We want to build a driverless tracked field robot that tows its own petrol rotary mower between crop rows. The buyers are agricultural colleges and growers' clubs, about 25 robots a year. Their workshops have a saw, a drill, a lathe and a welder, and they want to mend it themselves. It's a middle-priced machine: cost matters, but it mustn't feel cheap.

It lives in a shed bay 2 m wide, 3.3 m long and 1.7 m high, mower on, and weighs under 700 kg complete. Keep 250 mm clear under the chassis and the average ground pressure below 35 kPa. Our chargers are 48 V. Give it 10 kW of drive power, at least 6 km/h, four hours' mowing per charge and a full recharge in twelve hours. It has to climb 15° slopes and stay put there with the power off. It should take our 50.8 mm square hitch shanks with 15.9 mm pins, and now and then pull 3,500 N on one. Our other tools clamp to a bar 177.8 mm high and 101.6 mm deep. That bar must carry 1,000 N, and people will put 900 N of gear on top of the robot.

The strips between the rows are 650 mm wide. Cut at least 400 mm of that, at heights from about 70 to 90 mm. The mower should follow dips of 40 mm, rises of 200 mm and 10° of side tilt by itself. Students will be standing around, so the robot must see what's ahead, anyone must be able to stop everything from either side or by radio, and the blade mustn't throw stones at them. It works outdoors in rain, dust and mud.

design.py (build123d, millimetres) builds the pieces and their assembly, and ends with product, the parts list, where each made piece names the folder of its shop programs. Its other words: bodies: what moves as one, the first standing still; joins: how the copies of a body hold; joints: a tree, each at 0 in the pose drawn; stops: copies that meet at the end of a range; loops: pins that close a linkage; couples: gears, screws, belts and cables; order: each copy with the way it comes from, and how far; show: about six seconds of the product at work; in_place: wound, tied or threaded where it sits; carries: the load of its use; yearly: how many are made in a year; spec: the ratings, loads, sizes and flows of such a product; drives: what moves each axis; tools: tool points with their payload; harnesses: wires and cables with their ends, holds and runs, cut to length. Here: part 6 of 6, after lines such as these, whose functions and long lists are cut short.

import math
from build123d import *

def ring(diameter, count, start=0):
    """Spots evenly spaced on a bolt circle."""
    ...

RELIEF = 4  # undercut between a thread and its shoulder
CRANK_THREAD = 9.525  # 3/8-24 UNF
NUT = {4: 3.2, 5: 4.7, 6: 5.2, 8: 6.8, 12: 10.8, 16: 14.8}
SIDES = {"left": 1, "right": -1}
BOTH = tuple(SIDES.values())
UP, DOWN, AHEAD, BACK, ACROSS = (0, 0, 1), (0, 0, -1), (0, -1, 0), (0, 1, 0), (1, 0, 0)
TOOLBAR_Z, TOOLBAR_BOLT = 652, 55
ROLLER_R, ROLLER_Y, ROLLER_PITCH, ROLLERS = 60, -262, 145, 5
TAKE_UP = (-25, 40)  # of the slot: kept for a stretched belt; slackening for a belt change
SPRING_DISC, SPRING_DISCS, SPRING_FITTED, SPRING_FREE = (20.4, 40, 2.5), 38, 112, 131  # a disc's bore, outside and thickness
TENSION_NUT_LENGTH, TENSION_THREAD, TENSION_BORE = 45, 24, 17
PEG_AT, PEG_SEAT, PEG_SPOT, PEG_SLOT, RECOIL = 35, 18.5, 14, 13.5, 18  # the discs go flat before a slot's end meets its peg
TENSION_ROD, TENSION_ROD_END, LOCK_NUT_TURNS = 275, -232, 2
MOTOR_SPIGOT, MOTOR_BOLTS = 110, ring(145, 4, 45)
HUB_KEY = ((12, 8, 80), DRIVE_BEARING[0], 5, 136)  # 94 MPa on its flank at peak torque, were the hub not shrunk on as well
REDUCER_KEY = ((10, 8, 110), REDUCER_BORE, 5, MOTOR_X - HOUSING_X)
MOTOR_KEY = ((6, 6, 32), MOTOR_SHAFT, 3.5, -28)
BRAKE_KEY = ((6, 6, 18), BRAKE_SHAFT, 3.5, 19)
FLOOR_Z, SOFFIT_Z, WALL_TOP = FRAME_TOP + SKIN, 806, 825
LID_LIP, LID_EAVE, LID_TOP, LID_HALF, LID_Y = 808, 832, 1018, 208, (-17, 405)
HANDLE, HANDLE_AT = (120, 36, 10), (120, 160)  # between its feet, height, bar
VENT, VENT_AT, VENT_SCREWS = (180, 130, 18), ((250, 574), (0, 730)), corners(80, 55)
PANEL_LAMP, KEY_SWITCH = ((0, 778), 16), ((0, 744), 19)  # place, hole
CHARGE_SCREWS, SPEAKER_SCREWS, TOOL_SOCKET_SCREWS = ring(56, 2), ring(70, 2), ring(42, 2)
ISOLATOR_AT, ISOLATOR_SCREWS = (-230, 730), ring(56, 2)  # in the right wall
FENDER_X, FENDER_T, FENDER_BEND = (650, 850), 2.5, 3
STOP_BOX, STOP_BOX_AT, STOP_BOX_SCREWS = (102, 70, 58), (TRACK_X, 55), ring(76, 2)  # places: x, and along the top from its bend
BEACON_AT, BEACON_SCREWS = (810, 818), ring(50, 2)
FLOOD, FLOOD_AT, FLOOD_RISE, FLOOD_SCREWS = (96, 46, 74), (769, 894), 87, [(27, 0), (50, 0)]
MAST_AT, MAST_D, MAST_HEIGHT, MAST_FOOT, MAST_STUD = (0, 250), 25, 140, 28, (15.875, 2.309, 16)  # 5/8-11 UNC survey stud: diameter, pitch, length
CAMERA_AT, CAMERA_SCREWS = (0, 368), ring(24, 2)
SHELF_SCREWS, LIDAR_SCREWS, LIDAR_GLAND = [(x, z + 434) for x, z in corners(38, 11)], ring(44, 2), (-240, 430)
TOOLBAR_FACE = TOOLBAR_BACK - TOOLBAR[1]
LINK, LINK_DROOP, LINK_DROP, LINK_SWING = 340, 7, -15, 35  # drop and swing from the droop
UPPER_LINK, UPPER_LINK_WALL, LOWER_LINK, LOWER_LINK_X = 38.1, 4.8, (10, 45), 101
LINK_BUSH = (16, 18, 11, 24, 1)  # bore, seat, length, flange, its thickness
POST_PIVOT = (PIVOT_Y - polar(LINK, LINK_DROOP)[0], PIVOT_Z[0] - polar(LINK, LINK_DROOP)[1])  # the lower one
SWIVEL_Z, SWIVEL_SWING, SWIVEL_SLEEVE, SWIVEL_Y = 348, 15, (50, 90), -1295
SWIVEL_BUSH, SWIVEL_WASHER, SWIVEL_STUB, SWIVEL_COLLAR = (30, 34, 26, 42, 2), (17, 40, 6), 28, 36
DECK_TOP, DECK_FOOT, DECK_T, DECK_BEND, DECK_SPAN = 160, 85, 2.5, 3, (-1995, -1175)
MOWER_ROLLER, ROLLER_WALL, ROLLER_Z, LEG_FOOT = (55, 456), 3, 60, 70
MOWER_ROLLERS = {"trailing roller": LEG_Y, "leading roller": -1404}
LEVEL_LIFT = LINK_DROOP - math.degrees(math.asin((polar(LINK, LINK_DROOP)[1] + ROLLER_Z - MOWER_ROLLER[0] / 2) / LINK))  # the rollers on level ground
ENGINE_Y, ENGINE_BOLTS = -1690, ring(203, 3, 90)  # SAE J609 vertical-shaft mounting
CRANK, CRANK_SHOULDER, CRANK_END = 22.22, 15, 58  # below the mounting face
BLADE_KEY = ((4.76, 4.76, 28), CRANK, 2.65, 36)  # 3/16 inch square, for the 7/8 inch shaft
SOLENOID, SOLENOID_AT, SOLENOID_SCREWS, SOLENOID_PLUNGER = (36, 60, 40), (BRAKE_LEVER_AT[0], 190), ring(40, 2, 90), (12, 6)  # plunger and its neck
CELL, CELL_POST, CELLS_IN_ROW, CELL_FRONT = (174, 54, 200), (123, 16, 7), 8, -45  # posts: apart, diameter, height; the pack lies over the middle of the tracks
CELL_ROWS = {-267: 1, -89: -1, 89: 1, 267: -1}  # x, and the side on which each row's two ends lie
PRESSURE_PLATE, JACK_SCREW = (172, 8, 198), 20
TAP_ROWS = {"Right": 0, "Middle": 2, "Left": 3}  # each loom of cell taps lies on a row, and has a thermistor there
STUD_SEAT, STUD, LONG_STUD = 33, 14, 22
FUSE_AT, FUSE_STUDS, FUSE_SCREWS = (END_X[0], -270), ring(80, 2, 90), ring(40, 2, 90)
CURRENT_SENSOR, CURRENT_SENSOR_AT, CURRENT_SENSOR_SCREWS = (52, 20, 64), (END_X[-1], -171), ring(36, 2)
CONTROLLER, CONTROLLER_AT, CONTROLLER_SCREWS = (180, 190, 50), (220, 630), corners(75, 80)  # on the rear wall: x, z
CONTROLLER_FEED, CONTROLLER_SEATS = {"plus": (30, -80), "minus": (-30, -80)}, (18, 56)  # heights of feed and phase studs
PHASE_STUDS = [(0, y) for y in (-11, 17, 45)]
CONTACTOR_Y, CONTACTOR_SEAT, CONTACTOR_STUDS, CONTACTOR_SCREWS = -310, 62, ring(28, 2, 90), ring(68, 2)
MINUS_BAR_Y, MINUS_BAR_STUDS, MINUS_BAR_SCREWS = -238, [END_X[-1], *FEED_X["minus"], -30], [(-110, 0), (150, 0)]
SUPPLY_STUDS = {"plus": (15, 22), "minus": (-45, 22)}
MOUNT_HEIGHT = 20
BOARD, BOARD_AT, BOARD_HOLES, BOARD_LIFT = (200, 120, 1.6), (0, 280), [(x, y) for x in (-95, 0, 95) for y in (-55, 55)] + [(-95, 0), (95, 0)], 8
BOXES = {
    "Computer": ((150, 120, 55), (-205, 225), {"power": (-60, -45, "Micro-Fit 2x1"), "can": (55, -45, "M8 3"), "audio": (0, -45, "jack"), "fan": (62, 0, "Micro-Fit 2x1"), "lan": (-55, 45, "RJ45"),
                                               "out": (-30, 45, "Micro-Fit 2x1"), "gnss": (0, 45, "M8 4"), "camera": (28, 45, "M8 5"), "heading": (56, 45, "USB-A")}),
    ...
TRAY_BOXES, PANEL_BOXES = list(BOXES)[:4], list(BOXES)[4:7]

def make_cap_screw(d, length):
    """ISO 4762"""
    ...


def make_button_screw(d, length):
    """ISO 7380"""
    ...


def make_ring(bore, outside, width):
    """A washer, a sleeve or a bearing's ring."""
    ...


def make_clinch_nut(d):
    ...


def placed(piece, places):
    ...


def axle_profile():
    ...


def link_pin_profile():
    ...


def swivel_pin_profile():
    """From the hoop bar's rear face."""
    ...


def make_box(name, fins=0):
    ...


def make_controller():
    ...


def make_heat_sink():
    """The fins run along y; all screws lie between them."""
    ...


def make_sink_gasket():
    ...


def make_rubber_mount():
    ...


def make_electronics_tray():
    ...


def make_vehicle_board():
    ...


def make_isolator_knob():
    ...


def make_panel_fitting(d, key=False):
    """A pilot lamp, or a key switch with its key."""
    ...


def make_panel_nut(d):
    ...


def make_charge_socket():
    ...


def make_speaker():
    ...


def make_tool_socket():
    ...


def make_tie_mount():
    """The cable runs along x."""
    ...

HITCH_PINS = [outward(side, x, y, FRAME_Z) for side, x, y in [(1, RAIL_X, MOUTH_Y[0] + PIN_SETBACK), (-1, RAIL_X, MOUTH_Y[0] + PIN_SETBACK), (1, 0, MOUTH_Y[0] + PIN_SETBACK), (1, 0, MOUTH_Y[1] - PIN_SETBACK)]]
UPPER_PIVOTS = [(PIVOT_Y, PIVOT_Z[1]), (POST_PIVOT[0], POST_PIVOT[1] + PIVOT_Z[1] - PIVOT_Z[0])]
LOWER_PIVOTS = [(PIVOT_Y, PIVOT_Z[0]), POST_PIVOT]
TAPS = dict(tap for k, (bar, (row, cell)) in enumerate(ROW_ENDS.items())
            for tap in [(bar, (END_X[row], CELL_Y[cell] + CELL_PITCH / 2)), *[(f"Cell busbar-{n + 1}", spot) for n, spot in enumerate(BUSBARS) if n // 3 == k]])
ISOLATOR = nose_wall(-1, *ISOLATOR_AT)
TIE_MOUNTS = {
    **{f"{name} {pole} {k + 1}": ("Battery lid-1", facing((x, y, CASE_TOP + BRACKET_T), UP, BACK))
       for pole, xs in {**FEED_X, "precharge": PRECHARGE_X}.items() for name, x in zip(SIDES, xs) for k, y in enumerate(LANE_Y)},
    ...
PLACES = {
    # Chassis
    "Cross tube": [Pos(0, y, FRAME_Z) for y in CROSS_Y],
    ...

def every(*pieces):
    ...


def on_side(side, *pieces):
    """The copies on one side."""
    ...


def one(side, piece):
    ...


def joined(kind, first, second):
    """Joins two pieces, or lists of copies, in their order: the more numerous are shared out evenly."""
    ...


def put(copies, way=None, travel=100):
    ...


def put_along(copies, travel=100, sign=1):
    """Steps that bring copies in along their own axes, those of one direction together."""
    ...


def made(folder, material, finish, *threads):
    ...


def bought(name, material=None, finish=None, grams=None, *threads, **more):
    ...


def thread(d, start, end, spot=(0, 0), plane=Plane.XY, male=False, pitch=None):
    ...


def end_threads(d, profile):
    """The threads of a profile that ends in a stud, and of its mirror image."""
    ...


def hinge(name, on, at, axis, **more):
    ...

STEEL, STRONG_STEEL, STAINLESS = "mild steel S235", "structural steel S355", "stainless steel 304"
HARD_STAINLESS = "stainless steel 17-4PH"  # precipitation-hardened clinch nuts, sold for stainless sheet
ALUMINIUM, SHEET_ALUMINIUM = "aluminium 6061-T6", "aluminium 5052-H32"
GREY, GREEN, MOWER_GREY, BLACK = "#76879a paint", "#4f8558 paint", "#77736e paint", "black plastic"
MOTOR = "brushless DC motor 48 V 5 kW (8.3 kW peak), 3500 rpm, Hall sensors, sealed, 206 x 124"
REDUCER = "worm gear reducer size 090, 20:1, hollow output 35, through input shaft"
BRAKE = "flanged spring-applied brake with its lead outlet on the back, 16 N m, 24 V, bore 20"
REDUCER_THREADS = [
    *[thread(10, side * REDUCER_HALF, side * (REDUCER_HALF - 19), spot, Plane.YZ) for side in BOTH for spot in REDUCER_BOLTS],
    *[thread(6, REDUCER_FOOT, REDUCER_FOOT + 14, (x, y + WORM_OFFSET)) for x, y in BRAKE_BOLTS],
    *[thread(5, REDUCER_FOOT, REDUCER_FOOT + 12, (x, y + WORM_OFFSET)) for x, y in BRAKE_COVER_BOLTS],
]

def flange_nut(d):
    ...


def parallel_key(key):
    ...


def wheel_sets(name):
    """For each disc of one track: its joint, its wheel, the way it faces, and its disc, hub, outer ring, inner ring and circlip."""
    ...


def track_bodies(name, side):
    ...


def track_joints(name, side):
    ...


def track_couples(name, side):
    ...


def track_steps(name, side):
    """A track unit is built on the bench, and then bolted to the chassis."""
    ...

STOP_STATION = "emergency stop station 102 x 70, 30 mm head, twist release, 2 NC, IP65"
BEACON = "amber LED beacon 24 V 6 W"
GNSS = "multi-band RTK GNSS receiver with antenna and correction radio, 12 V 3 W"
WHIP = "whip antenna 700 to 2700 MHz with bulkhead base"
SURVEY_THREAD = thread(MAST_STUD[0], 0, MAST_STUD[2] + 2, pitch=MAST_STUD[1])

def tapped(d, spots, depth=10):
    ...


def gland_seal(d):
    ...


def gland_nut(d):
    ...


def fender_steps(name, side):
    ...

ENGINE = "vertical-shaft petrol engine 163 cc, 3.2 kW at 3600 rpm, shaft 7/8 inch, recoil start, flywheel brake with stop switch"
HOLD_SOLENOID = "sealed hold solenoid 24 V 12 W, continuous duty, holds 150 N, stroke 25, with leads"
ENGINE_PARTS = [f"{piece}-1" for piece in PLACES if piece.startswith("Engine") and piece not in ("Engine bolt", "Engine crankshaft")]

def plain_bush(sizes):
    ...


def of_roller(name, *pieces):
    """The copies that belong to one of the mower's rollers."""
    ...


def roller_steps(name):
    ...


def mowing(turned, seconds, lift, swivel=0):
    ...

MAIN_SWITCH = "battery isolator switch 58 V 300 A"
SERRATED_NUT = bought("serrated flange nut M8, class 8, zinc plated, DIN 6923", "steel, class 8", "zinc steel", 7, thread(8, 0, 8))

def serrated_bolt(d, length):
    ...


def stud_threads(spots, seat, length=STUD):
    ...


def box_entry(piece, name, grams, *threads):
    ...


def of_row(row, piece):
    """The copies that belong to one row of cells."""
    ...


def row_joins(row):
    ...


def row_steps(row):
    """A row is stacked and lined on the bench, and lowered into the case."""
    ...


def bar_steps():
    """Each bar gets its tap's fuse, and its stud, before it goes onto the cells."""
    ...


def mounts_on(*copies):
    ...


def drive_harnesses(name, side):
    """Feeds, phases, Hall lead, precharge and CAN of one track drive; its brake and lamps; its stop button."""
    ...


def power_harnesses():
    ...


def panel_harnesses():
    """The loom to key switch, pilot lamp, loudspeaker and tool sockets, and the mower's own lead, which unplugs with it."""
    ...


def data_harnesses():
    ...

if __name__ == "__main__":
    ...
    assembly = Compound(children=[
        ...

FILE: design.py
        *placed(make_isolator_knob(), PLACES["Isolator knob"]),  # Isolator knob
        *placed(make_cap_screw(4, 10), PLACES["Isolator screw"]),  # Isolator screw
        *placed(make_heat_sink(), PLACES["Heat sink"]),  # Heat sink
        *placed(make_sink_gasket(), PLACES["Sink gasket"]),  # Sink gasket
        *placed(make_cap_screw(5, 16), PLACES["Sink screw"]),  # Sink screw
        *placed(make_clinch_nut(5), PLACES["Sink clinch nut"]),  # Sink clinch nut

        *placed(make_controller(), PLACES["Controller"]),  # Controller
        *placed(make_cap_screw(6, 20), PLACES["Controller screw"]),  # Controller screw
        *placed(make_rubber_mount(), PLACES["Rubber mount"]),  # Rubber mount
        *placed(make_electronics_tray(), PLACES["Electronics tray"]),  # Electronics tray
        *placed(make_button_screw(6, 8), PLACES["Mount screw"]),  # Mount screw
        *placed(make_ring(3, 4.2, BOARD_LIFT), PLACES["Board standoff"]),  # Board standoff
        *placed(make_vehicle_board(), PLACES["Vehicle board"]),  # Vehicle board
        *placed(make_cap_screw(3, 6), PLACES["Board screw"]),  # Board screw
        *placed(make_box("Computer", 8), PLACES["Computer"]),  # Computer
        *placed(make_box("Router"), PLACES["Router"]),  # Router
        *placed(make_box("Safety relay"), PLACES["Safety relay"]),  # Safety relay
        *placed(make_box("Heading receiver"), PLACES["Heading receiver"]),  # Heading receiver
        *placed(make_cap_screw(4, 10), PLACES["Tray screw"]),  # Tray screw
        *placed(make_panel_fitting(PANEL_LAMP[1]), PLACES["Pilot lamp"]),  # Pilot lamp
        *placed(make_panel_nut(PANEL_LAMP[1]), PLACES["Lamp nut"]),  # Lamp nut
        *placed(make_panel_fitting(KEY_SWITCH[1], True), PLACES["Key switch"]),  # Key switch
        *placed(make_panel_nut(KEY_SWITCH[1]), PLACES["Key switch nut"]),  # Key switch nut
        *placed(make_charge_socket(), PLACES["Charge socket"]),  # Charge socket
        *placed(make_speaker(), PLACES["Speaker"]),  # Speaker
        *placed(make_tool_socket(), PLACES["Tool socket"]),  # Tool socket
        *placed(make_tool_socket(), PLACES["Tool power socket"]),  # Tool power socket
        *placed(make_cap_screw(4, 10), PLACES["Fitting screw"]),  # Fitting screw
        *placed(make_tie_mount(), PLACES["Tie mount"]),  # Tie mount
    ])

product = {
    "name": "Tracked field robot with rotary mower",
    "yearly": 25,
    "pieces": {
        # Chassis
        "Cross tube": made("cross_tube", STEEL, GREY),
        "End tube": made("end_tube", STEEL, GREY),
        "Bearer": made("bearer", STEEL, GREY),
        "Bearer stub": made("bearer_stub", STEEL, GREY),
        "Front rail": made("front_rail", STEEL, GREY),
        "Middle rail": made("middle_rail", STEEL, GREY),
        "Rear rail": made("rear_rail", STEEL, GREY),
        "Frame sleeve": made("frame_sleeve", STEEL, GREY),
        "Track flange": made("track_flange", STEEL, GREY),
        "Gusset": made("gusset", STEEL, GREY),
        "Lifting lug": made("lifting_lug", STEEL, GREY),
        "Lug sleeve": made("lug_sleeve", STAINLESS, "stainless steel"),
        "Lug bolt": bought("ISO4017 M12x100"),
        "Lug nut": bought("ISO7040 M12"),
        "Receiver": made("receiver", STEEL, GREY),
        "Rack socket": made("rack_socket", STEEL, GREY),
        "Socket pad": made("socket_pad", STEEL, GREY),
        "Chassis plug": bought("square tube plug 63.5", "LDPE", "#76879a plastic", 16),
        "Hitch pin": bought("bent hitch pin 15.9 (5/8 in)", "steel C45", "zinc steel", 240),
        "Pin clip": bought("R-clip 3 mm, DIN 11024", "spring steel", "zinc steel", 7, flexible=True),
        # Rack
        "Front upright": made("front_upright", STEEL, GREY),
        "Rear upright": made("rear_upright", STEEL, GREY),
        "Front bar": made("front_bar", STEEL, GREY),
        "Rear bar": made("rear_bar", STEEL, GREY),
        "Low bar": made("low_bar", STEEL, GREY),
        "Rack shank": made("rack_shank", STEEL, GREY),
        "Top rail": made("top_rail", STEEL, GREY),
        "Rail flange": made("rail_flange", STEEL, GREY),
        "Rack sleeve": made("rack_sleeve", STRONG_STEEL, GREY),
        "Rack plug": bought("square tube plug 50.8", "LDPE", "#76879a plastic", 11),
        "Rail washer": bought("ISO7089 M12"),
        "Rail bolt": bought("ISO4017 M12x80"),
        "Rail nut": bought("ISO7040 M12"),
        "Socket nut": bought("hexagon nut M12, bare for welding", STEEL, GREY, 16, thread(12, 0, NUT[12])),
        "Socket clamp bolt": bought("ISO4017 M12x20"),
        # Track frames
        "Top beam": made("top_beam", STEEL, GREY),
        "Beam sleeve": made("beam_sleeve", STRONG_STEEL, GREY),
        "Roller beam": made("roller_beam", STEEL, GREY),
        "Track post": made("track_post", STEEL, GREY),
        "Tension post": made("tension_post", STEEL, GREY),
        "Carrier post": made("carrier_post", STEEL, GREY),
        "Track brace": made("track_brace", STEEL, GREY),
        "Drive arm": made("drive_arm", STEEL, GREY),
        "Drive plate": made("drive_plate", STRONG_STEEL, GREY),
        "Drive post": made("drive_post", STEEL, GREY),
        "Post plug": bought("square tube plug 63.5 x 3", "LDPE", "#76879a plastic", 16),
        "Beam plug": bought("square tube plug 63.5 x 3", "LDPE", "#76879a plastic", 16),
        "Track bolt": bought("ISO4017 M12x90"),
        "Brace bolt": bought("ISO4017 M12x30"),
        "Track nut": bought("ISO7040 M12"),
        # Wheels and belts
        "Axle": made("axle", STRONG_STEEL, GREY, *end_threads(16, axle_profile())),
        "Road wheel": made("road_wheel", "HDPE", "#33373c plastic"),
        "Rear idler": made("rear_idler", "HDPE", "#5c5e60 plastic"),
        "Front idler": made("front_idler", "HDPE", "#5c5e60 plastic"),
        "Wheel hub": made("wheel_hub", ALUMINIUM, "aluminium"),
        "Wheel bearing outer": bought("double-row angular ball bearing 3205-2RS C3, 25 x 52 x 20.6", "bearing steel 100Cr6", "bright steel", 85),
        "Wheel bearing inner": bought("double-row angular ball bearing 3205-2RS C3, 25 x 52 x 20.6", "bearing steel 100Cr6", "bright steel", 95),
        "Wheel circlip": bought("bore circlip DIN 472 52 x 2, groove 55 x 2.15", "spring steel", "zinc steel", 8, flexible=True),
        "Axle nut": flange_nut(16),
        "Track belt": bought("rubber track belt 180 x 60 x 60 links, edges 2 thinner, steel cords and inserts", "rubber NR", "#2e3035 rubber", 18000),
        # Tensioners
        "Tension guide": made("tension_guide", STEEL, GREY),
        "Tension slider": made("tension_slider", STEEL, GREY),
        "Spring seat": made("spring_seat", STEEL, "zinc steel"),
        "Recoil spring": bought(f"stack of {SPRING_DISCS} disc springs DIN 2093, 40 x 20.4 x 2.5, 9390 N, in series, greased, free length {SPRING_FREE}", "spring steel", "blackened steel", 690),
        "Tension nut": made("tension_nut", "brass C360", "brass", thread(16, 0, TENSION_THREAD), *[thread(8, side * PEG_SEAT, side * TENSION_BORE / 2, (0, PEG_AT), Plane.YZ) for side in BOTH]),
        "Tension peg": bought("ISO4762 M8x8"),
        "Tension screw": bought(f"ROD M16x{TENSION_ROD}"),
        "Thrust washer": bought("ISO7089 M16"),
        "Thrust nut": bought("ISO4032 M16"),
        "Lock nut": bought("ISO4032 M16"),
        "Spanner nut": bought("ISO4032 M16"),
        # Track drives
        "Bearing housing": made("bearing_housing", ALUMINIUM, "black anodised aluminium"),
        "Drive bearing outer": bought("ball bearing 6208-2RS C3, 40 x 80 x 18", "bearing steel 100Cr6", "bright steel", 170),
        "Drive bearing inner": bought("ball bearing 6208-2RS C3, 40 x 80 x 18", "bearing steel 100Cr6", "bright steel", 200),
        "Bearing spacer": made("bearing_spacer", STEEL, "bright steel"),
        "Shaft seal": bought("rotary shaft seal 50 x 80 x 8, type AS, nbr", "rubber NBR", "black rubber", 45),
        "Drive shaft": made("drive_shaft", "steel C45", "zinc steel"),
        "Shaft circlip": bought("shaft circlip DIN 471 40 x 1.75, groove 37.5 x 1.85", "spring steel", "blackened steel", 6, flexible=True),
        "Hub key": parallel_key(HUB_KEY),
        "Reducer key": parallel_key(REDUCER_KEY),
        "Sprocket hub": made("sprocket_hub", STRONG_STEEL, "zinc steel"),
        "Sprocket": made("sprocket", "wear steel 450 HB", "#45484c paint"),
        "Sprocket screw": bought("ISO4762 M10x25"),
        "End washer": made("end_washer", STEEL, "zinc steel"),
        "End bolt": bought("ISO4017 M12x30"),
        "Housing screw": bought("ISO4762 M10x40"),
        "Reducer case": bought(REDUCER, "aluminium A380", "#d0d2d6 paint", 7000, *REDUCER_THREADS),
        "Reducer worm": bought(REDUCER, "case-hardening steel 16MnCr5", "bright steel", 2200),
        "Reducer wheel": bought(REDUCER, "phosphor bronze", "bronze", 3800),
        "Motor case": bought(MOTOR, "aluminium A380", "black paint", 7500, *[thread(8, 0, 18, spot, Plane.XY.rotated((0, 0, 45))) for spot in MOTOR_BOLTS]),
        "Motor rotor": bought(MOTOR, "steel C45", "bright steel", 3500),
        "Motor key": parallel_key(MOTOR_KEY),
        "Motor screw": bought("ISO4762 M8x30"),
        "Brake body": bought(BRAKE, STEEL, "zinc steel", 3200),
        "Brake disc": bought(BRAKE, "steel hub, aluminium disc with linings", "dark grey paint", 255),
        "Brake key": parallel_key(BRAKE_KEY),
        "Brake screw": bought("ISO4762 M6x70"),
        "Brake gasket": made("brake_gasket", "rubber EPDM", "black rubber"),
        "Brake cover": made("brake_cover", "PA12", BLACK),
        "Brake cover screw": bought("ISO4762 M5x16"),
        "Brake gland": bought("GLAND M12", finish="light grey plastic"),
        "Brake gland seal": gland_seal(12),
        "Brake gland nut": gland_nut(12),
        # Body
        "Body tub": made("body_tub", STAINLESS, "stainless steel"),
        "Left wall": made("left_wall", STAINLESS, "stainless steel"),
        "Right wall": made("right_wall", STAINLESS, "stainless steel"),
        "Lid": made("lid", STAINLESS, "stainless steel"),
        "Left lid side": made("left_lid_side", STAINLESS, "stainless steel"),
        "Right lid side": made("right_lid_side", STAINLESS, "stainless steel"),
        "Lid handle": bought("bow handle 120 x 41, M5", ALUMINIUM, "black anodised aluminium", 40, *tapped(5, ring(HANDLE[0], 2))),
        "Handle screw": bought("ISO7380 M5x10"),
        "Lid gasket": bought("self-adhesive EPDM sponge tape 15 x 4.2", "foam", "black rubber", 40),
        "Hatch gasket": bought("self-adhesive EPDM sponge tape 16 x 4.2", "foam", "black rubber", 10),
        "Hatch": made("hatch", SHEET_ALUMINIUM, "#8b98a5 paint"),
        "Body clinch nut": bought("CLINCH M5", HARD_STAINLESS, "stainless steel"),
        "Lid screw": bought("fluted thumb screw M5 x 12, plastic head 20", STAINLESS, BLACK, 7, thread(5, 0, -12, male=True)),
        "Hatch screw": bought("ISO7380 M5x12"),
        "Shelf screw": bought("ISO7380 M5x8"),
        "Floor bolt": bought("ISO4017 M8x80"),
        "Floor nut": bought("ISO7040 M8"),
        "Vent": bought("hooded filter vent 180 x 130, IP55", "ASA", "#8b98a5 plastic", 160, *tapped(4, VENT_SCREWS)),
        "Fan vent": bought("hooded filter fan 12 V 5 W, 45 m3/h, 180 x 130, IP55", "ASA", "#8b98a5 plastic", 240, *tapped(4, VENT_SCREWS)),
        "Vent screw": bought("ISO4762 M4x10"),
        "Motor gland": bought("GLAND M16", "brass C360", "nickel"),
        "Motor gland seal": gland_seal(16),
        "Motor gland nut": gland_nut(16),
        "Body gland": bought("GLAND M12", finish="light grey plastic"),
        "Body gland seal": gland_seal(12),
        "Body gland nut": gland_nut(12),
        # Fenders
        "Left fender": made("left_fender", STAINLESS, "stainless steel"),
        "Right fender": made("right_fender", STAINLESS, "stainless steel"),
        "Left stay": made("left_stay", STAINLESS, "stainless steel"),
        "Right stay": made("right_stay", STAINLESS, "stainless steel"),
        "Fender bracket": made("fender_bracket", STAINLESS, "stainless steel"),
        "Stay bolt": bought("ISO4017 M8x80"),
        "Stay bolt nut": bought("ISO7040 M8"),
        "Stay screw": bought("ISO4017 M8x16"),
        "Stay screw nut": bought("ISO7040 M8"),
        "Cheek screw": bought("ISO4017 M8x16"),
        "Cheek nut": bought("hexagon weld nut M8, DIN 929, A2", STAINLESS, "stainless steel", 5, thread(8, 0, NUT[8])),
        "Bracket bolt": bought("ISO4017 M12x90"),
        "Bracket nut": bought("ISO7040 M12"),
        "Stop box": bought(STOP_STATION, "ABS", "#a9b2bc plastic", 90, *tapped(5, STOP_BOX_SCREWS, 11.5), thread(12, -STOP_BOX[0] / 2, 3 - STOP_BOX[0] / 2, (0, 26), Plane.YZ, pitch=1.5)),
        "Stop box lid": bought(STOP_STATION, "ABS", "#a9b2bc plastic", 70),
        "Stop button": bought(STOP_STATION, "PA6", "#b5283c plastic", 10),
        "Stop gland": bought("GLAND M12", finish="light grey plastic"),
        "Beacon base": bought(BEACON, "ABS", BLACK, 110, *tapped(5, BEACON_SCREWS, 12)),
        "Beacon lens": bought(BEACON, "PC", "#f07f13 plastic", 90),
        "Fender screw": bought("ISO7380 M5x12"),
        "Floodlight": bought("LED floodlight 24 V 18 W, IP67", "aluminium A380", "black paint", 420, *[thread(6, side * FLOOD[0] / 2, side * (FLOOD[0] / 2 - 12), plane=Plane.YZ) for side in BOTH]),
        "Flood bracket": made("flood_bracket", STAINLESS, "stainless steel"),
        "Flood screw": bought("ISO4762 M6x16"),
        "Flood foot screw": bought("ISO7380 M5x12"),
        "Fender clinch nut": bought("CLINCH M5", HARD_STAINLESS, "stainless steel"),
        # Aerials and sensors
        "Aerial bridge": made("aerial_bridge", STAINLESS, "stainless steel"),
        "Bridge screw": bought("ISO7380 M5x8"),
        "Lid clinch nut": bought("CLINCH M5", HARD_STAINLESS, "stainless steel"),
        "Lid gland": bought("GLAND M12", finish="light grey plastic"),
        "Lid gland seal": gland_seal(12),
        "Bridge grommet": bought("push-in grommet 5.5, for a 10 hole in 4 sheet", "rubber EPDM", "black rubber", 1),
        "Lid gland nut": gland_nut(12),
        "Mast": made("mast", ALUMINIUM, "black anodised aluminium", thread(16, -RELIEF, -MAST_FOOT, male=True), thread(MAST_STUD[0], MAST_HEIGHT + RELIEF, MAST_HEIGHT + MAST_STUD[2], male=True, pitch=MAST_STUD[1])),
        "Mast washer": bought("large washer M16, ISO 7093, A2", STAINLESS, "stainless steel", 41),
        "Mast nut": bought("ISO4032 M16"),
        "GNSS body": bought(GNSS, "PC", "#454b55 plastic", 750, SURVEY_THREAD),
        "GNSS radome": bought(GNSS, "PC", "#dde2ee plastic", 180),
        "GNSS aerial": bought(GNSS, "ABS", BLACK, 20),
        "Whip": bought(WHIP, "glass fibre", BLACK, 70),
        "Whip base": bought(WHIP, "brass C360", "chrome", 60, thread(12, 0, -10, male=True, pitch=1.5)),
        "Whip nut": gland_nut(12),
        "Camera": bought("USB camera 5 V 2 W, IP67", ALUMINIUM, "black paint", 120, *tapped(4, CAMERA_SCREWS)),
        "Camera screw": bought("ISO4762 M4x10"),
        "Sensor shelf": made("sensor_shelf", STAINLESS, "stainless steel"),
        "Lidar": bought("2D lidar 270 degrees, 25 m, Ethernet with PoE, 4 W, IP67", "aluminium A380", "black paint", 250, *tapped(4, LIDAR_SCREWS)),
        "Lidar screw": bought("ISO4762 M4x10"),
        "Heading bracket": made("heading_bracket", STAINLESS, "stainless steel"),
        "Heading screw": bought("ISO7380 M5x8"),
        "Heading clinch nut": bought("CLINCH M5", HARD_STAINLESS, "stainless steel"),
        "Heading antenna": bought("multi-band GNSS antenna, 5/8-11 mount", "ASA", "white plastic", 320, SURVEY_THREAD),
        # Toolbar and linkage
        "Toolbar": made("toolbar", STEEL, GREEN),
        "Toolbar pad": made("toolbar_pad", STEEL, GREEN),
        "Toolbar bolt": bought("ISO4017 M12x70"),
        "Head plate": made("head_plate", STEEL, GREEN),
        "Head web": made("head_web", STEEL, GREEN),
        "Clamp strap": made("clamp_strap", STEEL, GREEN),
        "Clamp bolt": bought("ISO4017 M12x140"),
        "Clamp nut": bought("ISO7040 M12"),
        "Link pin": made("link_pin", STRONG_STEEL, GREEN, *end_threads(12, link_pin_profile())),
        "Upper link": made("upper_link", STRONG_STEEL, GREEN),
        "Lower link": made("lower_link", STEEL, GREEN),
        "Upper bush": plain_bush(LINK_BUSH),
        "Lower bush": plain_bush(LINK_BUSH),
        "Pivot sleeve": made("pivot_sleeve", "stainless steel 303", "stainless steel"),
        "Stop sleeve": made("stop_sleeve", STRONG_STEEL, "zinc steel"),
        "Pivot bolt": bought("ISO4017 M12x70"),
        "Pivot nut": bought("ISO7040 M12"),
        "Link nut": flange_nut(12),
        "Tool post": made("tool_post", STEEL, GREEN),
        "Yoke cheek": made("yoke_cheek", STEEL, GREEN),
        "Yoke rod": made("yoke_rod", STEEL, GREEN),
        "Yoke strut": made("yoke_strut", STEEL, GREEN),
        "Post foot": made("post_foot", STRONG_STEEL, GREEN),
        "Swivel sleeve": made("swivel_sleeve", STRONG_STEEL, GREEN),
        "Swivel bush": plain_bush(SWIVEL_BUSH),
        # Mower
        "Swivel pin": made("swivel_pin", STRONG_STEEL, MOWER_GREY, end_threads(16, swivel_pin_profile())[0]),
        "Swivel washer": bought("heavy washer M16, DIN 7349, 17 x 40 x 6", STEEL, "zinc steel", 48),
        "Swivel nut": flange_nut(16),
        "Hoop bar": made("hoop_bar", STRONG_STEEL, MOWER_GREY),
        "Hoop post": made("hoop_post", STEEL, MOWER_GREY),
        "Deck rail": made("deck_rail", STEEL, MOWER_GREY),
        "Deck diagonal": made("deck_diagonal", STEEL, MOWER_GREY),
        "Roller leg": made("roller_leg", STEEL, MOWER_GREY),
        "Leg sleeve": made("leg_sleeve", STEEL, MOWER_GREY),
        "Deck": made("deck", STEEL, MOWER_GREY),
        "Rear guard": made("rear_guard", STEEL, MOWER_GREY),
        "Deck baffle": made("deck_baffle", STEEL, MOWER_GREY),
        "Skid": made("skid", STEEL, MOWER_GREY),
        "Roller tube": made("roller_tube", ALUMINIUM, "aluminium"),
        "Roller cap": made("roller_cap", "acetal (POM)", BLACK),
        "Roller bearing outer": bought("ball bearing 6001-2RS, 12 x 28 x 8", "bearing steel 100Cr6", "bright steel", 15),
        "Roller bearing inner": bought("ball bearing 6001-2RS, 12 x 28 x 8", "bearing steel 100Cr6", "bright steel", 7),
        "Roller axle": made("roller_axle", "stainless steel 303", "stainless steel"),
        "Roller spacer": bought("spacer ring 12.2 x 16 x 2", STAINLESS, "stainless steel", 1.3),
        "Roller hanger": made("roller_hanger", STRONG_STEEL, "zinc steel"),
        "Roller bolt": bought("ISO4017 M6x16"),
        "Hanger bolt": bought("ISO4017 M6x50"),
        "Hanger nut": bought("ISO7040 M6"),
        "Engine block": bought(ENGINE, "aluminium A380", "#9b9892 paint", 7300, *tapped(8, ENGINE_BOLTS, 22)),
        "Engine valve cover": bought(ENGINE, "steel DC01", "#b4b1aa paint", 200),
        "Engine plug cap": bought(ENGINE, "bakelite", BLACK, 50),
        "Engine fan cover": bought(ENGINE, "PP", "#c24a5e plastic", 600),
        "Engine starter": bought(ENGINE, "steel DC01", "#b4475a paint", 800),
        "Engine starter grip": bought(ENGINE, "PP", BLACK, 40),
        "Engine air cleaner": bought(ENGINE, "PP", "#55565e plastic", 450),
        "Engine tank": bought(ENGINE, "HDPE", "#55565e plastic", 700),
        "Engine fuel cap": bought(ENGINE, "HDPE", "#484a54 plastic", 60),
        "Engine muffler": bought(ENGINE, "steel DC01", "#a59d96 paint", 1100),
        "Engine carburettor": bought(ENGINE, "zinc", "#77746e paint", 600),
        "Engine fuel lever": bought(ENGINE, "PA6", "#cf3550 plastic", 10),
        "Engine brake lever": bought(ENGINE, "steel DC01", "zinc steel", 100),
        "Engine crankshaft": bought(ENGINE, "steel C45", "bright steel", 3200, thread(CRANK_THREAD, CRANK_END, CRANK_END - 28)),
        "Engine bolt": bought("ISO4017 M8x20"),
        "Solenoid": bought(HOLD_SOLENOID, STEEL, "black paint", 420, *tapped(5, SOLENOID_SCREWS)),
        "Solenoid plunger": bought(HOLD_SOLENOID, STEEL, "zinc steel", 75),
        "Solenoid screw": bought("ISO7380 M5x10"),
        "Blade key": parallel_key(BLADE_KEY),
        "Blade boss": made("blade_boss", STRONG_STEEL, "zinc steel"),
        "Blade": bought("high-lift rotary mower blade 457 x 55 x 4, hardened and balanced", "spring steel", "black paint", 880),
        "Blade screw": bought("hexagon screw M5 x 12, brass, as a shear screw", "brass C360", "brass", 3, thread(5, 0, -12, male=True)),
        "Blade washer": bought("cupped blade washer 3/8, 38 x 3", "spring steel", "blackened steel", 25),
        "Blade bolt": bought("hexagon bolt 3/8-24 UNF x 1 1/4, grade 8", "steel C45", "zinc steel", 25, thread(CRANK_THREAD, 0, -31.75, male=True)),
        # Battery
        "Battery mat": made("battery_mat", "rubber EPDM", "black rubber"),
        "Battery case": made("battery_case", SHEET_ALUMINIUM, "aluminium"),
        "Front bulkhead": made("front_bulkhead", SHEET_ALUMINIUM, "aluminium"),
        "Rear bulkhead": made("rear_bulkhead", SHEET_ALUMINIUM, "aluminium"),
        "Row partition": made("row_partition", SHEET_ALUMINIUM, "aluminium"),
        "Pressure plate": made("pressure_plate", SHEET_ALUMINIUM, "aluminium"),
        "Jack nut": bought("CLINCH M6"),
        "Jack screw": bought(f"ISO4017 M6x{JACK_SCREW}"),
        "Cell pad": bought("self-adhesive insulating cell pad 170 x 196 x 1.5, silicone foam, V0", "foam", "black rubber", 15),
        "Floor liner": made("floor_liner", "PC V0", BLACK),
        "Side liner": made("side_liner", "PC V0", BLACK),
        "End liner": made("end_liner", "PC V0", BLACK),
        "Case spacer": bought("ISO7089 M10"),
        "Case clinch nut": bought("CLINCH M5"),
        "Case bolt": bought("ISO4017 M8x80"),
        "Pole gland": bought("cable gland M20 x 1.5 for 9 to 14 mm", "PA6", "light grey plastic", 11, thread(20, 0, -8, male=True, pitch=1.5)),
        "Pole gland nut": gland_nut(20),
        "Manager gland": bought("GLAND M12", finish="light grey plastic"),
        "Manager gland nut": gland_nut(12),
        "Battery manager": box_entry("Battery manager", "battery management system 16S, inputs for thermistors and a current sensor, protection output, CAN", 450),
        "Manager screw": bought("ISO4762 M4x10"),
        "Cell": bought("prismatic LiFePO4 cell 3.2 V 200 Ah, in insulating wrap", "aluminium 3003-H14", "#2f6fb5 plastic", 3900, *[thread(6, CELL[2] + CELL_POST[2], CELL[2] - 4, spot) for spot in ring(CELL_POST[0], 2)]),
        "Cell busbar": made("cell_busbar", "copper", "tin"),
        "Row link": made("row_link", "copper", "tin"),
        "Middle link": made("middle_link", "copper", "tin"),
        "Terminal bar": made("terminal_bar", "copper", "tin"),
        "Tap fuse": bought("solder-tab fuse 1 A 63 V DC, for a cell tap", "copper", "tin", 1),
        "Thermistor": bought("self-adhesive NTC thermistor 10k, with leads", "PA6", BLACK, 1),
        "Cell retainer": made("cell_retainer", "acetal (POM)", BLACK),
        "Retainer screw": serrated_bolt(6, 20),
        "Cell screw": serrated_bolt(6, 12),
        "Bar stud": bought("STUD M8x20"),
        "Fuse stud": bought("STUD M8x25"),
        "Plus bar nut": SERRATED_NUT,
        "Terminal nut": SERRATED_NUT,
        "Battery lid": made("battery_lid", SHEET_ALUMINIUM, "aluminium"),
        "Deck clinch nut": bought("CLINCH M6"),
        "Case screw": bought("ISO7380 M5x8"),
        # Power
        "Panel pillar": made("panel_pillar", ALUMINIUM, "aluminium"),
        "Pillar screw": bought("ISO4017 M6x12"),
        "Power panel": made("power_panel", "phenolic laminate", "#7a4a2a plastic"),
        "Power panel washer": bought("ISO7089 M6"),
        "Power panel screw": bought("ISO4017 M6x20"),
        "Main fuse": bought("bolt-down fuse 300 A 80 V DC in its holder", "PA6-GF30 V0", BLACK, 260, *tapped(4, FUSE_SCREWS, 12), *stud_threads(FUSE_STUDS, STUD_SEAT)),
        "Drive fuse": bought("terminal fuse 150 A 58 V DC, for an M8 stud", "copper", "tin", 12),
        "Supply fuse": bought("terminal fuse 50 A 58 V DC, for an M8 stud", "copper", "tin", 12),
        "Fuse nut": bought("insulating flange nut M8 for a terminal fuse, self-locking", "steel, class 8", "zinc steel", 7, thread(8, 0, 8)),
        "Current sensor": bought("Hall current sensor 500 A, 5 V, window 24", "PA6-GF30 V0", BLACK, 80, *tapped(4, CURRENT_SENSOR_SCREWS, 12)),
        "Minus bar": bought("negative busbar 400 A, four M8 studs", "copper", "tin", 620, *tapped(4, MINUS_BAR_SCREWS, 12), *stud_threads([(x, 0) for x in MINUS_BAR_STUDS], STUD_SEAT)),
        "Contactor": bought("sealed DC contactor 250 A, coil 24 V 3 W", "PA6-GF30 V0", BLACK, 430, *tapped(4, CONTACTOR_SCREWS, 12), *stud_threads(CONTACTOR_STUDS, CONTACTOR_SEAT, LONG_STUD)),
        "Plus bar": made("plus_bar", "copper", "tin"),
        "Supply unit": box_entry("Supply unit", "supply unit 58 V with fuses, precharge resistors, and charge, load, key and precharge relays", 380, *stud_threads(SUPPLY_STUDS.values(), BOXES["Supply unit"][0][2] + 3)),
        "Converter 24 V": box_entry("Converter 24 V", "DC-DC converter 48 V to 24 V, 7 A", 450),
        "Converter 12 V": box_entry("Converter 12 V", "DC-DC converter 48 V to 12 V, 8 A", 400),
        "Power screw": bought("ISO4762 M4x16"),
        "Isolator": bought(MAIN_SWITCH, "PA6-GF30 V0", BLACK, 280, *tapped(4, ISOLATOR_SCREWS, -12), *[thread(8, -50, -64, spot, male=True) for spot in ring(40, 2)]),
        "Isolator knob": bought(MAIN_SWITCH, "PA6", "red plastic", 20),
        "Isolator screw": bought("ISO4762 M4x10"),
        "Heat sink": made("heat_sink", ALUMINIUM, "black anodised aluminium"),
        "Sink gasket": made("sink_gasket", "rubber EPDM", "black rubber"),
        "Sink screw": bought("ISO4762 M5x16"),
        "Sink clinch nut": bought("CLINCH M5", HARD_STAINLESS, "stainless steel"),
        "Controller": bought("brushless motor controller 48 V, 120 A rated, 300 A peak, CAN", "aluminium A380", "black paint", 2300, *tapped(6, CONTROLLER_SCREWS, 13), *stud_threads(CONTROLLER_FEED.values(), CONTROLLER_SEATS[0]), *stud_threads(PHASE_STUDS, CONTROLLER_SEATS[1])),
        "Controller screw": bought("ISO4762 M6x20"),
        # Control
        "Rubber mount": bought("anti-vibration mount 24 x 20, M6 stud and tapped hole", "zinc steel", "black rubber", 25, thread(6, 0, -12, male=True), thread(6, MOUNT_HEIGHT, MOUNT_HEIGHT - 8)),
        "Electronics tray": made("electronics_tray", SHEET_ALUMINIUM, "aluminium"),
        "Mount screw": bought("ISO7380 M6x8"),
        "Board standoff": bought(f"STANDOFF M3x{BOARD_LIFT}"),
        "Vehicle board": made("vehicle_board", "FR4", "green"),
        "Board screw": bought("ISO4762 M3x6"),
        "Computer": box_entry("Computer", "fanless vision computer 12 V 30 W", 1100),
        "Router": box_entry("Router", "cellular and Wi-Fi router with PoE, 12 V 10 W", 280),
        "Safety relay": box_entry("Safety relay", "two-channel safety relay with radio stop receiver, 24 V, two contacts 6 A", 350),
        "Heading receiver": box_entry("Heading receiver", "GNSS heading receiver with inertial sensor, USB, 1 W", 150),
        "Tray screw": bought("ISO4762 M4x10"),
        "Pilot lamp": bought("blue LED indicator 24 V, 16 mm, with leads", "PC", "#4a56e8 plastic", 12, thread(PANEL_LAMP[1], 0, -30, male=True, pitch=1)),
        "Lamp nut": bought("thin nut M16 x 1", "brass C360", "nickel", 3, thread(PANEL_LAMP[1], 0, 3, pitch=1)),
        "Key switch": bought("key switch 19 mm, three positions, two poles, 5 A, with leads", "zinc", "black paint", 35, thread(KEY_SWITCH[1], 0, -30, male=True, pitch=1)),
        "Key switch nut": bought("thin nut M19 x 1", "brass C360", "nickel", 4, thread(KEY_SWITCH[1], 0, 3, pitch=1)),
        "Charge socket": bought("charge socket 58 V 40 A with flap and leads", "PC V0", "#55585e plastic", 110, *tapped(4, CHARGE_SCREWS)),
        "Speaker": bought("weatherproof loudspeaker 90 mm, 8 ohm 5 W", "ASA", BLACK, 220, *tapped(4, SPEAKER_SCREWS)),
        "Tool socket": bought("flanged M12 socket for the tool's CAN bus, with leads", "PA6", BLACK, 25, *tapped(4, TOOL_SOCKET_SCREWS)),
        "Tool power socket": bought("flanged M12 socket, B-coded, 4 A, with leads", "PA6", BLACK, 25, *tapped(4, TOOL_SOCKET_SCREWS)),
        "Fitting screw": bought("ISO4762 M4x10"),
        "Tie mount": bought("self-adhesive cable tie mount 28 x 28", "PA6", BLACK, 2),
    },
    "bodies": {
        "chassis": every("Cross tube"),
        **track_bodies("left", 1), **track_bodies("right", -1),
        **{f"{name} stop button": on_side(side, "Stop button") for name, side in SIDES.items()},
        "tool lift": every("Upper link", "Upper bush"),
        **{f"{name} lower link": on_side(side, "Lower link", "Lower bush") for name, side in SIDES.items()},
        "tool post": [*every("Tool post", "Yoke cheek", "Yoke rod", "Yoke strut", "Post foot", "Swivel sleeve", "Swivel bush"), "Link pin-2", "Pivot sleeve-2", "Pivot bolt-2", "Pivot nut-2", *every("Link nut")[2:], *mounts_on("Tool post-1")],
        "mower swivel": every("Deck", "Swivel pin", "Swivel washer", "Swivel nut", "Hoop bar", "Hoop post", "Deck rail", "Deck diagonal", "Roller leg", "Leg sleeve", "Rear guard", "Deck baffle", "Skid", "Roller bearing inner", "Roller axle",
                              "Roller spacer", "Roller hanger", "Roller bolt", "Hanger bolt", "Hanger nut", "Engine bolt", "Solenoid", "Solenoid plunger", "Solenoid screw") + ENGINE_PARTS + mounts_on("Hoop bar-1", "Deck-1"),
        **{name: of_roller(name, "Roller tube", "Roller cap", "Roller bearing outer") for name in MOWER_ROLLERS},
        "blade": every("Blade", "Engine crankshaft", "Blade key", "Blade boss", "Blade screw", "Blade washer", "Blade bolt"),
        "isolator": every("Isolator knob"),
        **{f"hitch pin {k + 1}": list(copies) for k, copies in enumerate(zip(every("Hitch pin"), every("Pin clip")))},
    },
    "joins": [
        # Chassis and rack: MIG
        *joined("weld", "Front rail", ["End tube-1"]), *joined("weld", "Front rail", ["Cross tube-1"]),
        *joined("weld", "Middle rail", ["Cross tube-1"]), *joined("weld", "Middle rail", ["Cross tube-2"]),
        *joined("weld", "Rear rail", ["Cross tube-2"]), *joined("weld", "Rear rail", ["End tube-2"]),
        *joined("weld", "Bearer", "Middle rail"), *joined("weld", "Bearer stub", ["Cross tube-2"]),
        *joined("weld", every("Frame sleeve")[:-2], sorted(2 * every("Cross tube")) + every("End tube", "Bearer")), *joined("weld", every("Frame sleeve")[-2:], "Bearer stub"),
        *joined("weld", "Rack sleeve", every("Front upright") + 2 * every("Front bar") + 2 * every("Rear bar")),
        *joined("weld", "Track flange", 2 * every("Cross tube")), *joined("weld", "Gusset", 2 * every("Cross tube")),
        *joined("weld", "Lifting lug", "Cross tube"),
        *joined("weld", "Receiver", 3 * ["End tube-1"] + ["End tube-2"]),
        *joined("weld", "Socket pad", "Middle rail"), *joined("weld", "Rack socket", "Socket pad"), *joined("weld", "Socket nut", "Rack socket"),
        *joined("weld", "Front upright", "Front bar"), *joined("weld", "Front upright", "Low bar"), *joined("weld", "Rack shank", "Front upright"),
        *joined("weld", "Rear upright", "Rear bar"), *joined("weld", "Rail flange", "Top rail"),
        *joined("press", "Chassis plug", 2 * every("End tube") + every("Bearer stub")), *joined("press", "Rack plug", 2 * every("Front bar", "Rear bar")),
        *joined("snap", "Pin clip", "Hitch pin"),
        # Track frames: MIG
        *[join for post in ("Track post", "Tension post") for beam in ("Top beam", "Roller beam") for join in joined("weld", post, beam)],
        *joined("weld", "Beam sleeve", "Top beam"), *joined("weld", "Carrier post", "Top beam"), *joined("weld", "Tension guide", "Tension post"),
        *joined("weld", "Track brace", ["Tension post-1", "Track post-2", "Tension post-2", "Track post-4"]),
        *joined("weld", "Drive arm", "Top beam"), *joined("weld", "Drive plate", "Drive arm"), *joined("weld", "Drive post", "Drive arm"), *joined("weld", "Drive post", "Drive plate"),
        *joined("weld", "Axle", [one(side, piece) for side in BOTH for piece in ROLLERS * ["Roller beam"] + ["Carrier post", "Roller beam", "Tension slider"]]),
        *joined("press", "Beam plug", "Top beam"), *joined("press", "Post plug", "Drive post"),
        *[[*pair, "press"] for name in SIDES for _, _, _, disc, hub, outer, *_ in wheel_sets(name) for pair in ((hub, disc), (outer, hub))],
        *joined("press", "Drive bearing inner", "Drive shaft"), *joined("press", "Sprocket hub", "Drive shaft"), *joined("press", "Shaft seal", "Bearing housing"),
        *joined("glue", "Drive bearing outer", "Bearing housing"),  # retaining compound
        # Body: TIG; the welds also fill the corner reliefs, which are drawn open
        ["Left wall-1", "Body tub-1", "weld"], ["Right wall-1", "Body tub-1", "weld"], *joined("weld", every("Left lid side", "Right lid side"), "Lid"), *joined("glue", every("Lid gasket", "Hatch gasket"), "Body tub"),
        *joined("press", "Body clinch nut", ["Left wall-1", "Right wall-1"] + (len(PLACES["Body clinch nut"]) - 2) * ["Body tub-1"]),
        *joined("weld", "Cheek nut", "Fender bracket"), *joined("press", every("Lid clinch nut", "Heading clinch nut"), "Lid"), *joined("press", "Fender clinch nut", every("Left fender", "Right fender")),
        # Toolbar, post and mower frame: MIG
        *joined("weld", "Toolbar pad", "Toolbar"), *joined("weld", "Head web", "Head plate"), *joined("weld", "Head web", ["Link pin-1"]),
        *joined("weld", every("Tool post", "Yoke cheek"), ["Link pin-2"]), *joined("weld", every("Yoke rod", "Yoke strut", "Post foot"), "Tool post"),
        *joined("weld", "Yoke rod", "Yoke cheek"), ["Yoke strut-1", "Yoke cheek-2", "weld"], ["Swivel sleeve-1", "Post foot-1", "weld"],
        *joined("weld", every("Swivel pin", "Hoop post", "Deck diagonal"), "Hoop bar"), *joined("weld", every("Deck rail", "Rear guard", "Deck baffle", "Skid"), "Deck"),
        *[join for piece in ("Hoop post", "Deck diagonal", "Roller leg") for join in joined("weld", piece, "Deck rail")],
        *joined("weld", "Leg sleeve", every("Roller leg") + 2 * every("Deck")),
        *joined("press", "Upper bush", "Upper link"), *joined("press", "Lower bush", "Lower link"), *joined("press", "Swivel bush", "Swivel sleeve"),
        *joined("press", "Roller cap", "Roller tube"), *joined("press", "Roller bearing outer", "Roller cap"), *joined("press", "Roller bearing inner", "Roller axle"),
        # Battery case: TIG
        *joined("weld", every("Front bulkhead", "Rear bulkhead", "Row partition"), "Battery case"), *joined("weld", "Row partition", "Front bulkhead"), *joined("weld", "Row partition", "Rear bulkhead"),
        *[join for row in range(len(CELL_ROWS)) for join in row_joins(row)], *joined("glue", "Thermistor", [of_row(row, "Cell")[5] for row in TAP_ROWS.values()]),
        *joined("press", "Bar stud", every("Terminal bar", "Plus bar")), *joined("press", "Fuse stud", "Plus bar"), *joined("solder", "Tap fuse", list(TAPS)),
        *joined("press", "Jack nut", "Rear bulkhead"), *joined("press", "Sink clinch nut", "Body tub"),
        *joined("press", "Case clinch nut", "Battery case"), *joined("press", "Deck clinch nut", "Battery lid"), *joined("press", "Board standoff", "Electronics tray"),
        *[[mount, copy, "glue"] for mount, (copy, _) in zip(every("Tie mount"), TIE_MOUNTS.values())],
        *[join for pair in (
            ("Sprocket screw", "Sprocket hub"), ("End bolt", "Drive shaft"), ("Housing screw", "Reducer case"), ("Motor screw", "Motor case"), ("Brake screw", "Reducer case"),
            ("Brake cover screw", "Reducer case"), ("Tension peg", "Tension nut"), ("Socket clamp bolt", "Socket nut"), ("Toolbar bolt", "Toolbar pad"), ("Cheek screw", "Cheek nut"),
            ("Flood screw", "Floodlight"), ("Mast nut", "Mast"), ("Pillar screw", "Panel pillar"), ("Roller bolt", "Roller axle"), ("Engine bolt", "Engine block"),
            ("Bridge screw", "Lid clinch nut"), ("Controller screw", "Controller"), ("Solenoid screw", "Solenoid"), ("Jack screw", "Jack nut"), ("Heading screw", "Heading clinch nut"), ("Blade screw", "Blade boss"),
            ("Blade bolt", "Engine crankshaft")) for join in joined("glue", *pair)],
    ],
    "joints": [
        *track_joints("left", 1), *track_joints("right", -1),
        *[{"name": f"{name} stop button", "type": "slide", "on": "chassis", "moves": f"{name} stop button", "at": list(place.position), "axis": list(-Plane(place).z_dir), "range": [0, 4]} for name, place in zip(SIDES, PLACES["Stop button"])],
        hinge("tool lift", "chassis", (0, *UPPER_PIVOTS[0]), (-1, 0, 0), range=[LINK_DROP, LINK_SWING], holds_by="load"),
        hinge("tool post", "tool lift", (0, *UPPER_PIVOTS[1]), ACROSS),
        *[hinge(f"{name} lower link", "chassis", (side * (LOWER_LINK_X + LOWER_LINK[0] / 2), *LOWER_PIVOTS[0]), ACROSS) for name, side in SIDES.items()],
        hinge("mower swivel", "tool post", (0, SWIVEL_Y + SWIVEL_SLEEVE[1] / 2, SWIVEL_Z), BACK, range=[-SWIVEL_SWING, SWIVEL_SWING], after={"tool lift": 15}, holds_by="load"),
        *[hinge(name, "mower swivel", (0, y, ROLLER_Z), ACROSS) for name, y in MOWER_ROLLERS.items()],
        hinge("blade", "mower swivel", (0, ENGINE_Y, DECK_TOP), DOWN),  # on the crankshaft: 8.5 N m, 86 m/s at the tips; started by hand, so not one of the controller's drives
        hinge("isolator", "chassis", ISOLATOR.position, Plane(ISOLATOR).z_dir, range=[0, 90], holds_by=every("Isolator", "Isolator knob")),
        *[hinge(f"hitch pin {k + 1}", "chassis", place.position, ACROSS, holds_by="hand") for k, place in enumerate(HITCH_PINS)],
    ],

    "stops": [
        *[{"joint": f"{name} tensioner", "at": 0, "between": [one(side, "Front idler"), one(side, "Track belt")]} for name, side in SIDES.items()],
        *[{"joint": f"{name} tensioner", "at": TAKE_UP[1], "between": [one(side, "Tension peg"), one(side, "Tension guide")]} for name, side in SIDES.items()],
        {"joint": "tool lift", "at": LINK_DROP, "between": ["Upper link-1", "Stop sleeve-1"]},
        {"joint": "tool lift", "at": LINK_SWING, "between": ["Upper link-1", "Toolbar-1"]},
        *[{"joint": "mower swivel", "at": way * SWIVEL_SWING, "between": ["Hoop bar-1", "Post foot-1"]} for way in BOTH],
    ],
    "loops": [
        *[{"between": [f"{name} lower link", "tool post"], "at": [side * (LOWER_LINK_X + LOWER_LINK[0] / 2), *POST_PIVOT], "axis": ACROSS} for name, side in SIDES.items()],
    ],
    "couples": [
        *track_couples("left", 1), *track_couples("right", -1),
    ],
    "drives": [
        *[{"joint": f"{name} sprocket", "by": on_side(side, "Motor case", "Motor rotor"), "rated": 230, "peak": 385, "speed": 1042, "brake": True} for name, side in SIDES.items()],  # 13.6 N m x 20 x 0.85; 7.5 km/h
        # The reducer's heat limits the duty: rated torque at top speed for ten minutes; field work takes about 1.7 kW a side.
    ],
    "order": [
        # The chassis weldment
        put(["Cross tube-1"]), put("Middle rail", UP), put(["Cross tube-2"], BACK), put(every("Bearer", "Bearer stub"), UP),
        put(every("Front rail", "Rear rail"), UP), put("End tube", UP), put("Receiver", UP), put("Frame sleeve", UP),
        put("Gusset", DOWN), *put_along("Track flange"), put("Lifting lug", UP), put("Socket pad", UP), put("Rack socket", UP), *put_along("Socket nut", 20),
        *put_along("Chassis plug"), put("Lug sleeve", UP), *put_along(every("Lug bolt", "Lug nut"), 110),
        *track_steps("left", 1), *track_steps("right", -1),
        *put_along(every("Track bolt", "Brace bolt"), 95), *put_along("Track nut", 25),
        # The body
        {"group": "body", "steps": [
            put("Body tub"), put("Left wall", ACROSS), put("Right wall", (-1, 0, 0)),
            *put_along(every("Body clinch nut", "Sink clinch nut", "Vent", "Fan vent", "Vent screw", "Motor gland seal", "Motor gland", "Motor gland nut", "Body gland seal", "Body gland", "Body gland nut"), 25)]},
        put(["@body"], UP, 700), put("Floor bolt", UP),
        {"group": "sensor shelf", "steps": [put("Sensor shelf"), *put_along(every("Lidar", "Lidar screw"), 15)]},
        put(["@sensor shelf"], BACK), put("Hatch gasket", AHEAD), put("Hatch", AHEAD), *put_along(every("Hatch screw", "Shelf screw"), 15),
        *fender_steps("left", 1), *fender_steps("right", -1), *put_along(every("Stay bolt", "Bracket bolt", "Bracket nut"), 110), *put_along(every("Stay bolt nut", "Cheek screw"), 28),
        {"put": every("Track belt"), "in_place": "wound"},  # endless: levered on from the side while the tensioner is slack
        # Panel fittings, battery, power panel, controllers and tray
        *put_along(every("Pilot lamp", "Lamp nut", "Key switch", "Key switch nut", "Charge socket", "Speaker", "Tool socket", "Tool power socket", "Fitting screw"), 40),
        put(every("Isolator"), -Plane(ISOLATOR).z_dir, 30), *put_along(every("Isolator screw", "Isolator knob"), 30),
        {"group": "rear bulkhead", "steps": [put("Rear bulkhead"), put("Jack nut", AHEAD, 15)]},
        {"group": "battery case", "steps": [
            put("Battery case"), put("Front bulkhead", UP, 260), put("Row partition", UP, 260), put(["@rear bulkhead"], UP, 260),
            *put_along(every("Case clinch nut", "Pole gland", "Pole gland nut", "Manager gland", "Manager gland nut"), 15), put("Battery manager", UP, 220), put("Manager screw", AHEAD)]},
        put("Battery mat", UP, 450), put("Case spacer", UP, 450), put(["@battery case"], UP, 450), *put_along(mounts_on("Battery case-1", "Rear bulkhead-1", "Body tub-1"), 20), put("Case bolt", UP, 520), put("Floor nut", DOWN),
        *[step for row in range(len(CELL_ROWS)) for step in row_steps(row)], put("Pressure plate", UP, 450), put("Jack screw", BACK, 25), put("Thermistor", UP, 250), *bar_steps(),
        put("Cell screw", UP, 250), put("Cell retainer", UP, 250), *put_along("Retainer screw", 30),
        {"group": "plus bar", "steps": [put("Plus bar"), put(["Bar stud-3", "Fuse stud-1"], DOWN)]},
        {"group": "power panel", "steps": [
            put("Power panel"), put(every("Main fuse", "Minus bar", "Contactor", "Current sensor", *PANEL_BOXES), UP), put("Power screw", DOWN), put(mounts_on("Power panel-1"), UP), put(["@plus bar"], UP),
            put(every("Plus bar nut", "Drive fuse", "Supply fuse"), UP), put("Panel pillar", DOWN), put("Power panel washer", UP), put("Power panel screw", UP)]},
        put(["@power panel"], UP, 450), put("Pillar screw", DOWN), put(every("Terminal nut")[:2], UP, 250),
        *[step for name, side in SIDES.items() for step in (
            {"group": f"{name} controller", "steps": [put(on_side(side, "Heat sink")), *put_along(on_side(side, "Controller", "Controller screw"))]}, put(on_side(side, "Sink gasket"), BACK), put([f"@{name} controller"], BACK))],
        put("Sink screw", BACK, 70),
        {"group": "battery lid", "steps": [put("Battery lid"), *put_along(every("Deck clinch nut", "Rubber mount") + mounts_on("Battery lid-1"))]}, put(["@battery lid"], UP, 250), put("Case screw", UP, 250),
        {"group": "tray", "steps": [put("Electronics tray"), put("Board standoff", DOWN), put(every("Vehicle board", *TRAY_BOXES) + mounts_on("Electronics tray-1"), UP), *put_along(every("Board screw", "Tray screw"))]},
        put(["@tray"], UP, 250), put("Mount screw", UP, 250), *put_along(every("Terminal nut", "Fuse nut")[2:], 30),
        *put_along(mounts_on("Left wall-1", "Right wall-1", "Left fender-1", "Right fender-1"), 20),
        # The rack
        {"group": "front frame", "steps": [put("Front bar"), put("Front upright", DOWN), put("Low bar", AHEAD), put("Rack shank", BACK), put(every("Rack sleeve")[:8], BACK)]}, put(["@front frame"], AHEAD, 300),
        *put_along("Hitch pin", 90), put("Pin clip", UP, 25), {"put": mounts_on("Low bar-1"), "path": [[0, 0, 20], [0, -200, 0]]},
        {"group": "rear hoop", "steps": [put("Rear bar"), put("Rear upright", DOWN), put(every("Rack sleeve")[8:], BACK)]}, put(["@rear hoop"], UP, 1200),
        *[step for name, side in SIDES.items() for step in (
            {"group": f"{name} top rail", "steps": [put(on_side(side, "Top rail")), put(on_side(side, "Rail flange"), UP)]}, put([f"@{name} top rail"], UP))],
        *put_along(every("Rack plug", "Rail washer", "Rail bolt", "Rail nut", "Socket clamp bolt"), 90),
        # Toolbar, linkage and mower
        {"group": "toolbar", "steps": [put("Toolbar"), put("Toolbar pad", BACK)]}, put(["@toolbar"], AHEAD), put("Toolbar bolt", BACK, 75),
        {"group": "headstock", "steps": [put(["Link pin-1"]), *[put(on_side(side, "Head web"), (side, 0, 0), 130) for side in BOTH], put("Head plate", BACK)]},
        put(["@headstock"], AHEAD), *put_along(every("Clamp bolt", "Clamp strap", "Clamp nut"), 145),
        {"group": "upper link", "steps": [put("Upper link"), *put_along(every("Upper bush", "Pivot sleeve"))]},
        {"group": "tool post", "steps": [
            put("Tool post"), put(["Link pin-2"], ACROSS, 200), *put_along("Yoke cheek"), put("Yoke rod", BACK), put("Yoke strut", AHEAD), put("Post foot", DOWN), put("Swivel sleeve", DOWN), *put_along("Swivel bush")]},
        put("Stop sleeve", AHEAD), put(["@upper link"], UP), put(["@tool post"], AHEAD), *put_along(every("Pivot bolt", "Pivot nut")),
        *[step for name, side in SIDES.items() for step in (
            {"group": f"{name} lower link", "steps": [put(on_side(side, "Lower link")), *put_along(on_side(side, "Lower bush"))]}, put([f"@{name} lower link"], (side, 0, 0)))],
        *put_along("Link nut"),
        {"group": "mower", "steps": [
            put("Deck"), put("Deck baffle", DOWN), put("Deck rail", UP), put("Roller leg", DOWN), *put_along("Leg sleeve", 40, -1), put("Hoop post", UP), put("Hoop bar", UP), put("Deck diagonal", UP), put("Swivel pin", BACK), put("Rear guard", BACK), put("Skid", DOWN),
            *[step for name in MOWER_ROLLERS for step in roller_steps(name)], *put_along("Hanger bolt", 55),
            *[{"put": step["put"], "path": [[55 * step["from"][0], 0, 0], [0, -60, 0], [0, 0, -100]]} for step in put_along("Hanger nut")],  # from below, round the rollers
            put(every("Solenoid", "Solenoid plunger"), UP), put("Solenoid screw", DOWN, 20),
            put(ENGINE_PARTS + ["Engine crankshaft-1"], UP), put("Engine bolt", DOWN), put("Blade key", ACROSS, 20),
            *[put(piece, DOWN) for piece in ("Blade boss", "Blade", "Blade screw", "Blade washer", "Blade bolt")]]},
        put(["@mower"], AHEAD, 150), *put_along(every("Swivel washer", "Swivel nut"), 35),
        *put_along(mounts_on("Tool post-1", "Hoop bar-1", "Deck-1"), 20),
        # The lid slides under the rack from behind, with all its aerials
        {"group": "aerial bridge", "steps": [
            put("Aerial bridge"), put("Bridge grommet", UP, 20), put(["Mast washer-1"], UP), put(["Mast-1"], UP), put(["Mast washer-3"], DOWN), put(["Mast nut-1"], DOWN), put(every("GNSS body", "GNSS radome", "GNSS aerial"), UP),
            *[put(on_side(side, "Whip", "Whip base"), UP) for side in BOTH], *put_along(every("Whip nut", "Camera", "Camera screw"))]},
        {"group": "heading mast", "steps": [put("Heading bracket"), put(["Mast washer-2"], UP), put(["Mast-2"], UP), put(["Mast washer-4"], DOWN), put(["Mast nut-2"], DOWN)]},
        {"group": "lid", "steps": [
            put("Lid"), put("Left lid side", ACROSS), put("Right lid side", (-1, 0, 0)),
            *put_along(every("Lid clinch nut", "Heading clinch nut", "Lid gland seal", "Lid gland", "Lid gland nut", "Lid handle", "Handle screw"), 20),
            put(["@heading mast"], UP), *put_along(every("Heading screw", "Heading antenna"), 20), put(["@aerial bridge"], UP), put("Bridge screw", UP)]},
        {"put": every("Lid gasket"), "in_place": "wound"}, {"put": ["@lid"], "path": [[0, 0, WALL_TOP - LID_LIP + 2], [0, 1400, 0]]}, *put_along("Lid screw", 15),
    ],
    "harnesses": [*power_harnesses(), *drive_harnesses("left", 1), *drive_harnesses("right", -1), *panel_harnesses(), *data_harnesses()],
    "tools": [{"on": "Toolbar-1", "at": [0, TOOLBAR_FACE, TOOLBAR_Z], "payload_kg": 100}],
    "carries": [{"on": every("Top rail"), "newtons": 900}],
    "spec": {
        "grams": 450000 + 100000,
        "size": [None, 2 * FENDER_X[1], None], "volts": 48, "watts": 10000,
        "loads": [{"on": "Toolbar-1", "newtons": 1000, "way": DOWN}, {"on": "Receiver-4", "newtons": 3500, "way": BACK}, *[{"joint": f"{name} sprocket", "newton_metres": 385} for name in SIDES]],
    },
    "show": [
        mowing(540, 1.5, LEVEL_LIFT),
        mowing(900, 1, 28),
        mowing(1080, 0.5, 28, 12),
        mowing(1260, 0.5, 28, -8),
        mowing(1440, 0.5, 12),
        mowing(1620, 0.5, LEVEL_LIFT),
        {"move": {"left sprocket": -2160, "right sprocket": -1080, "blade": 8640}, "seconds": 1.5, "steady": True},
    ],
}
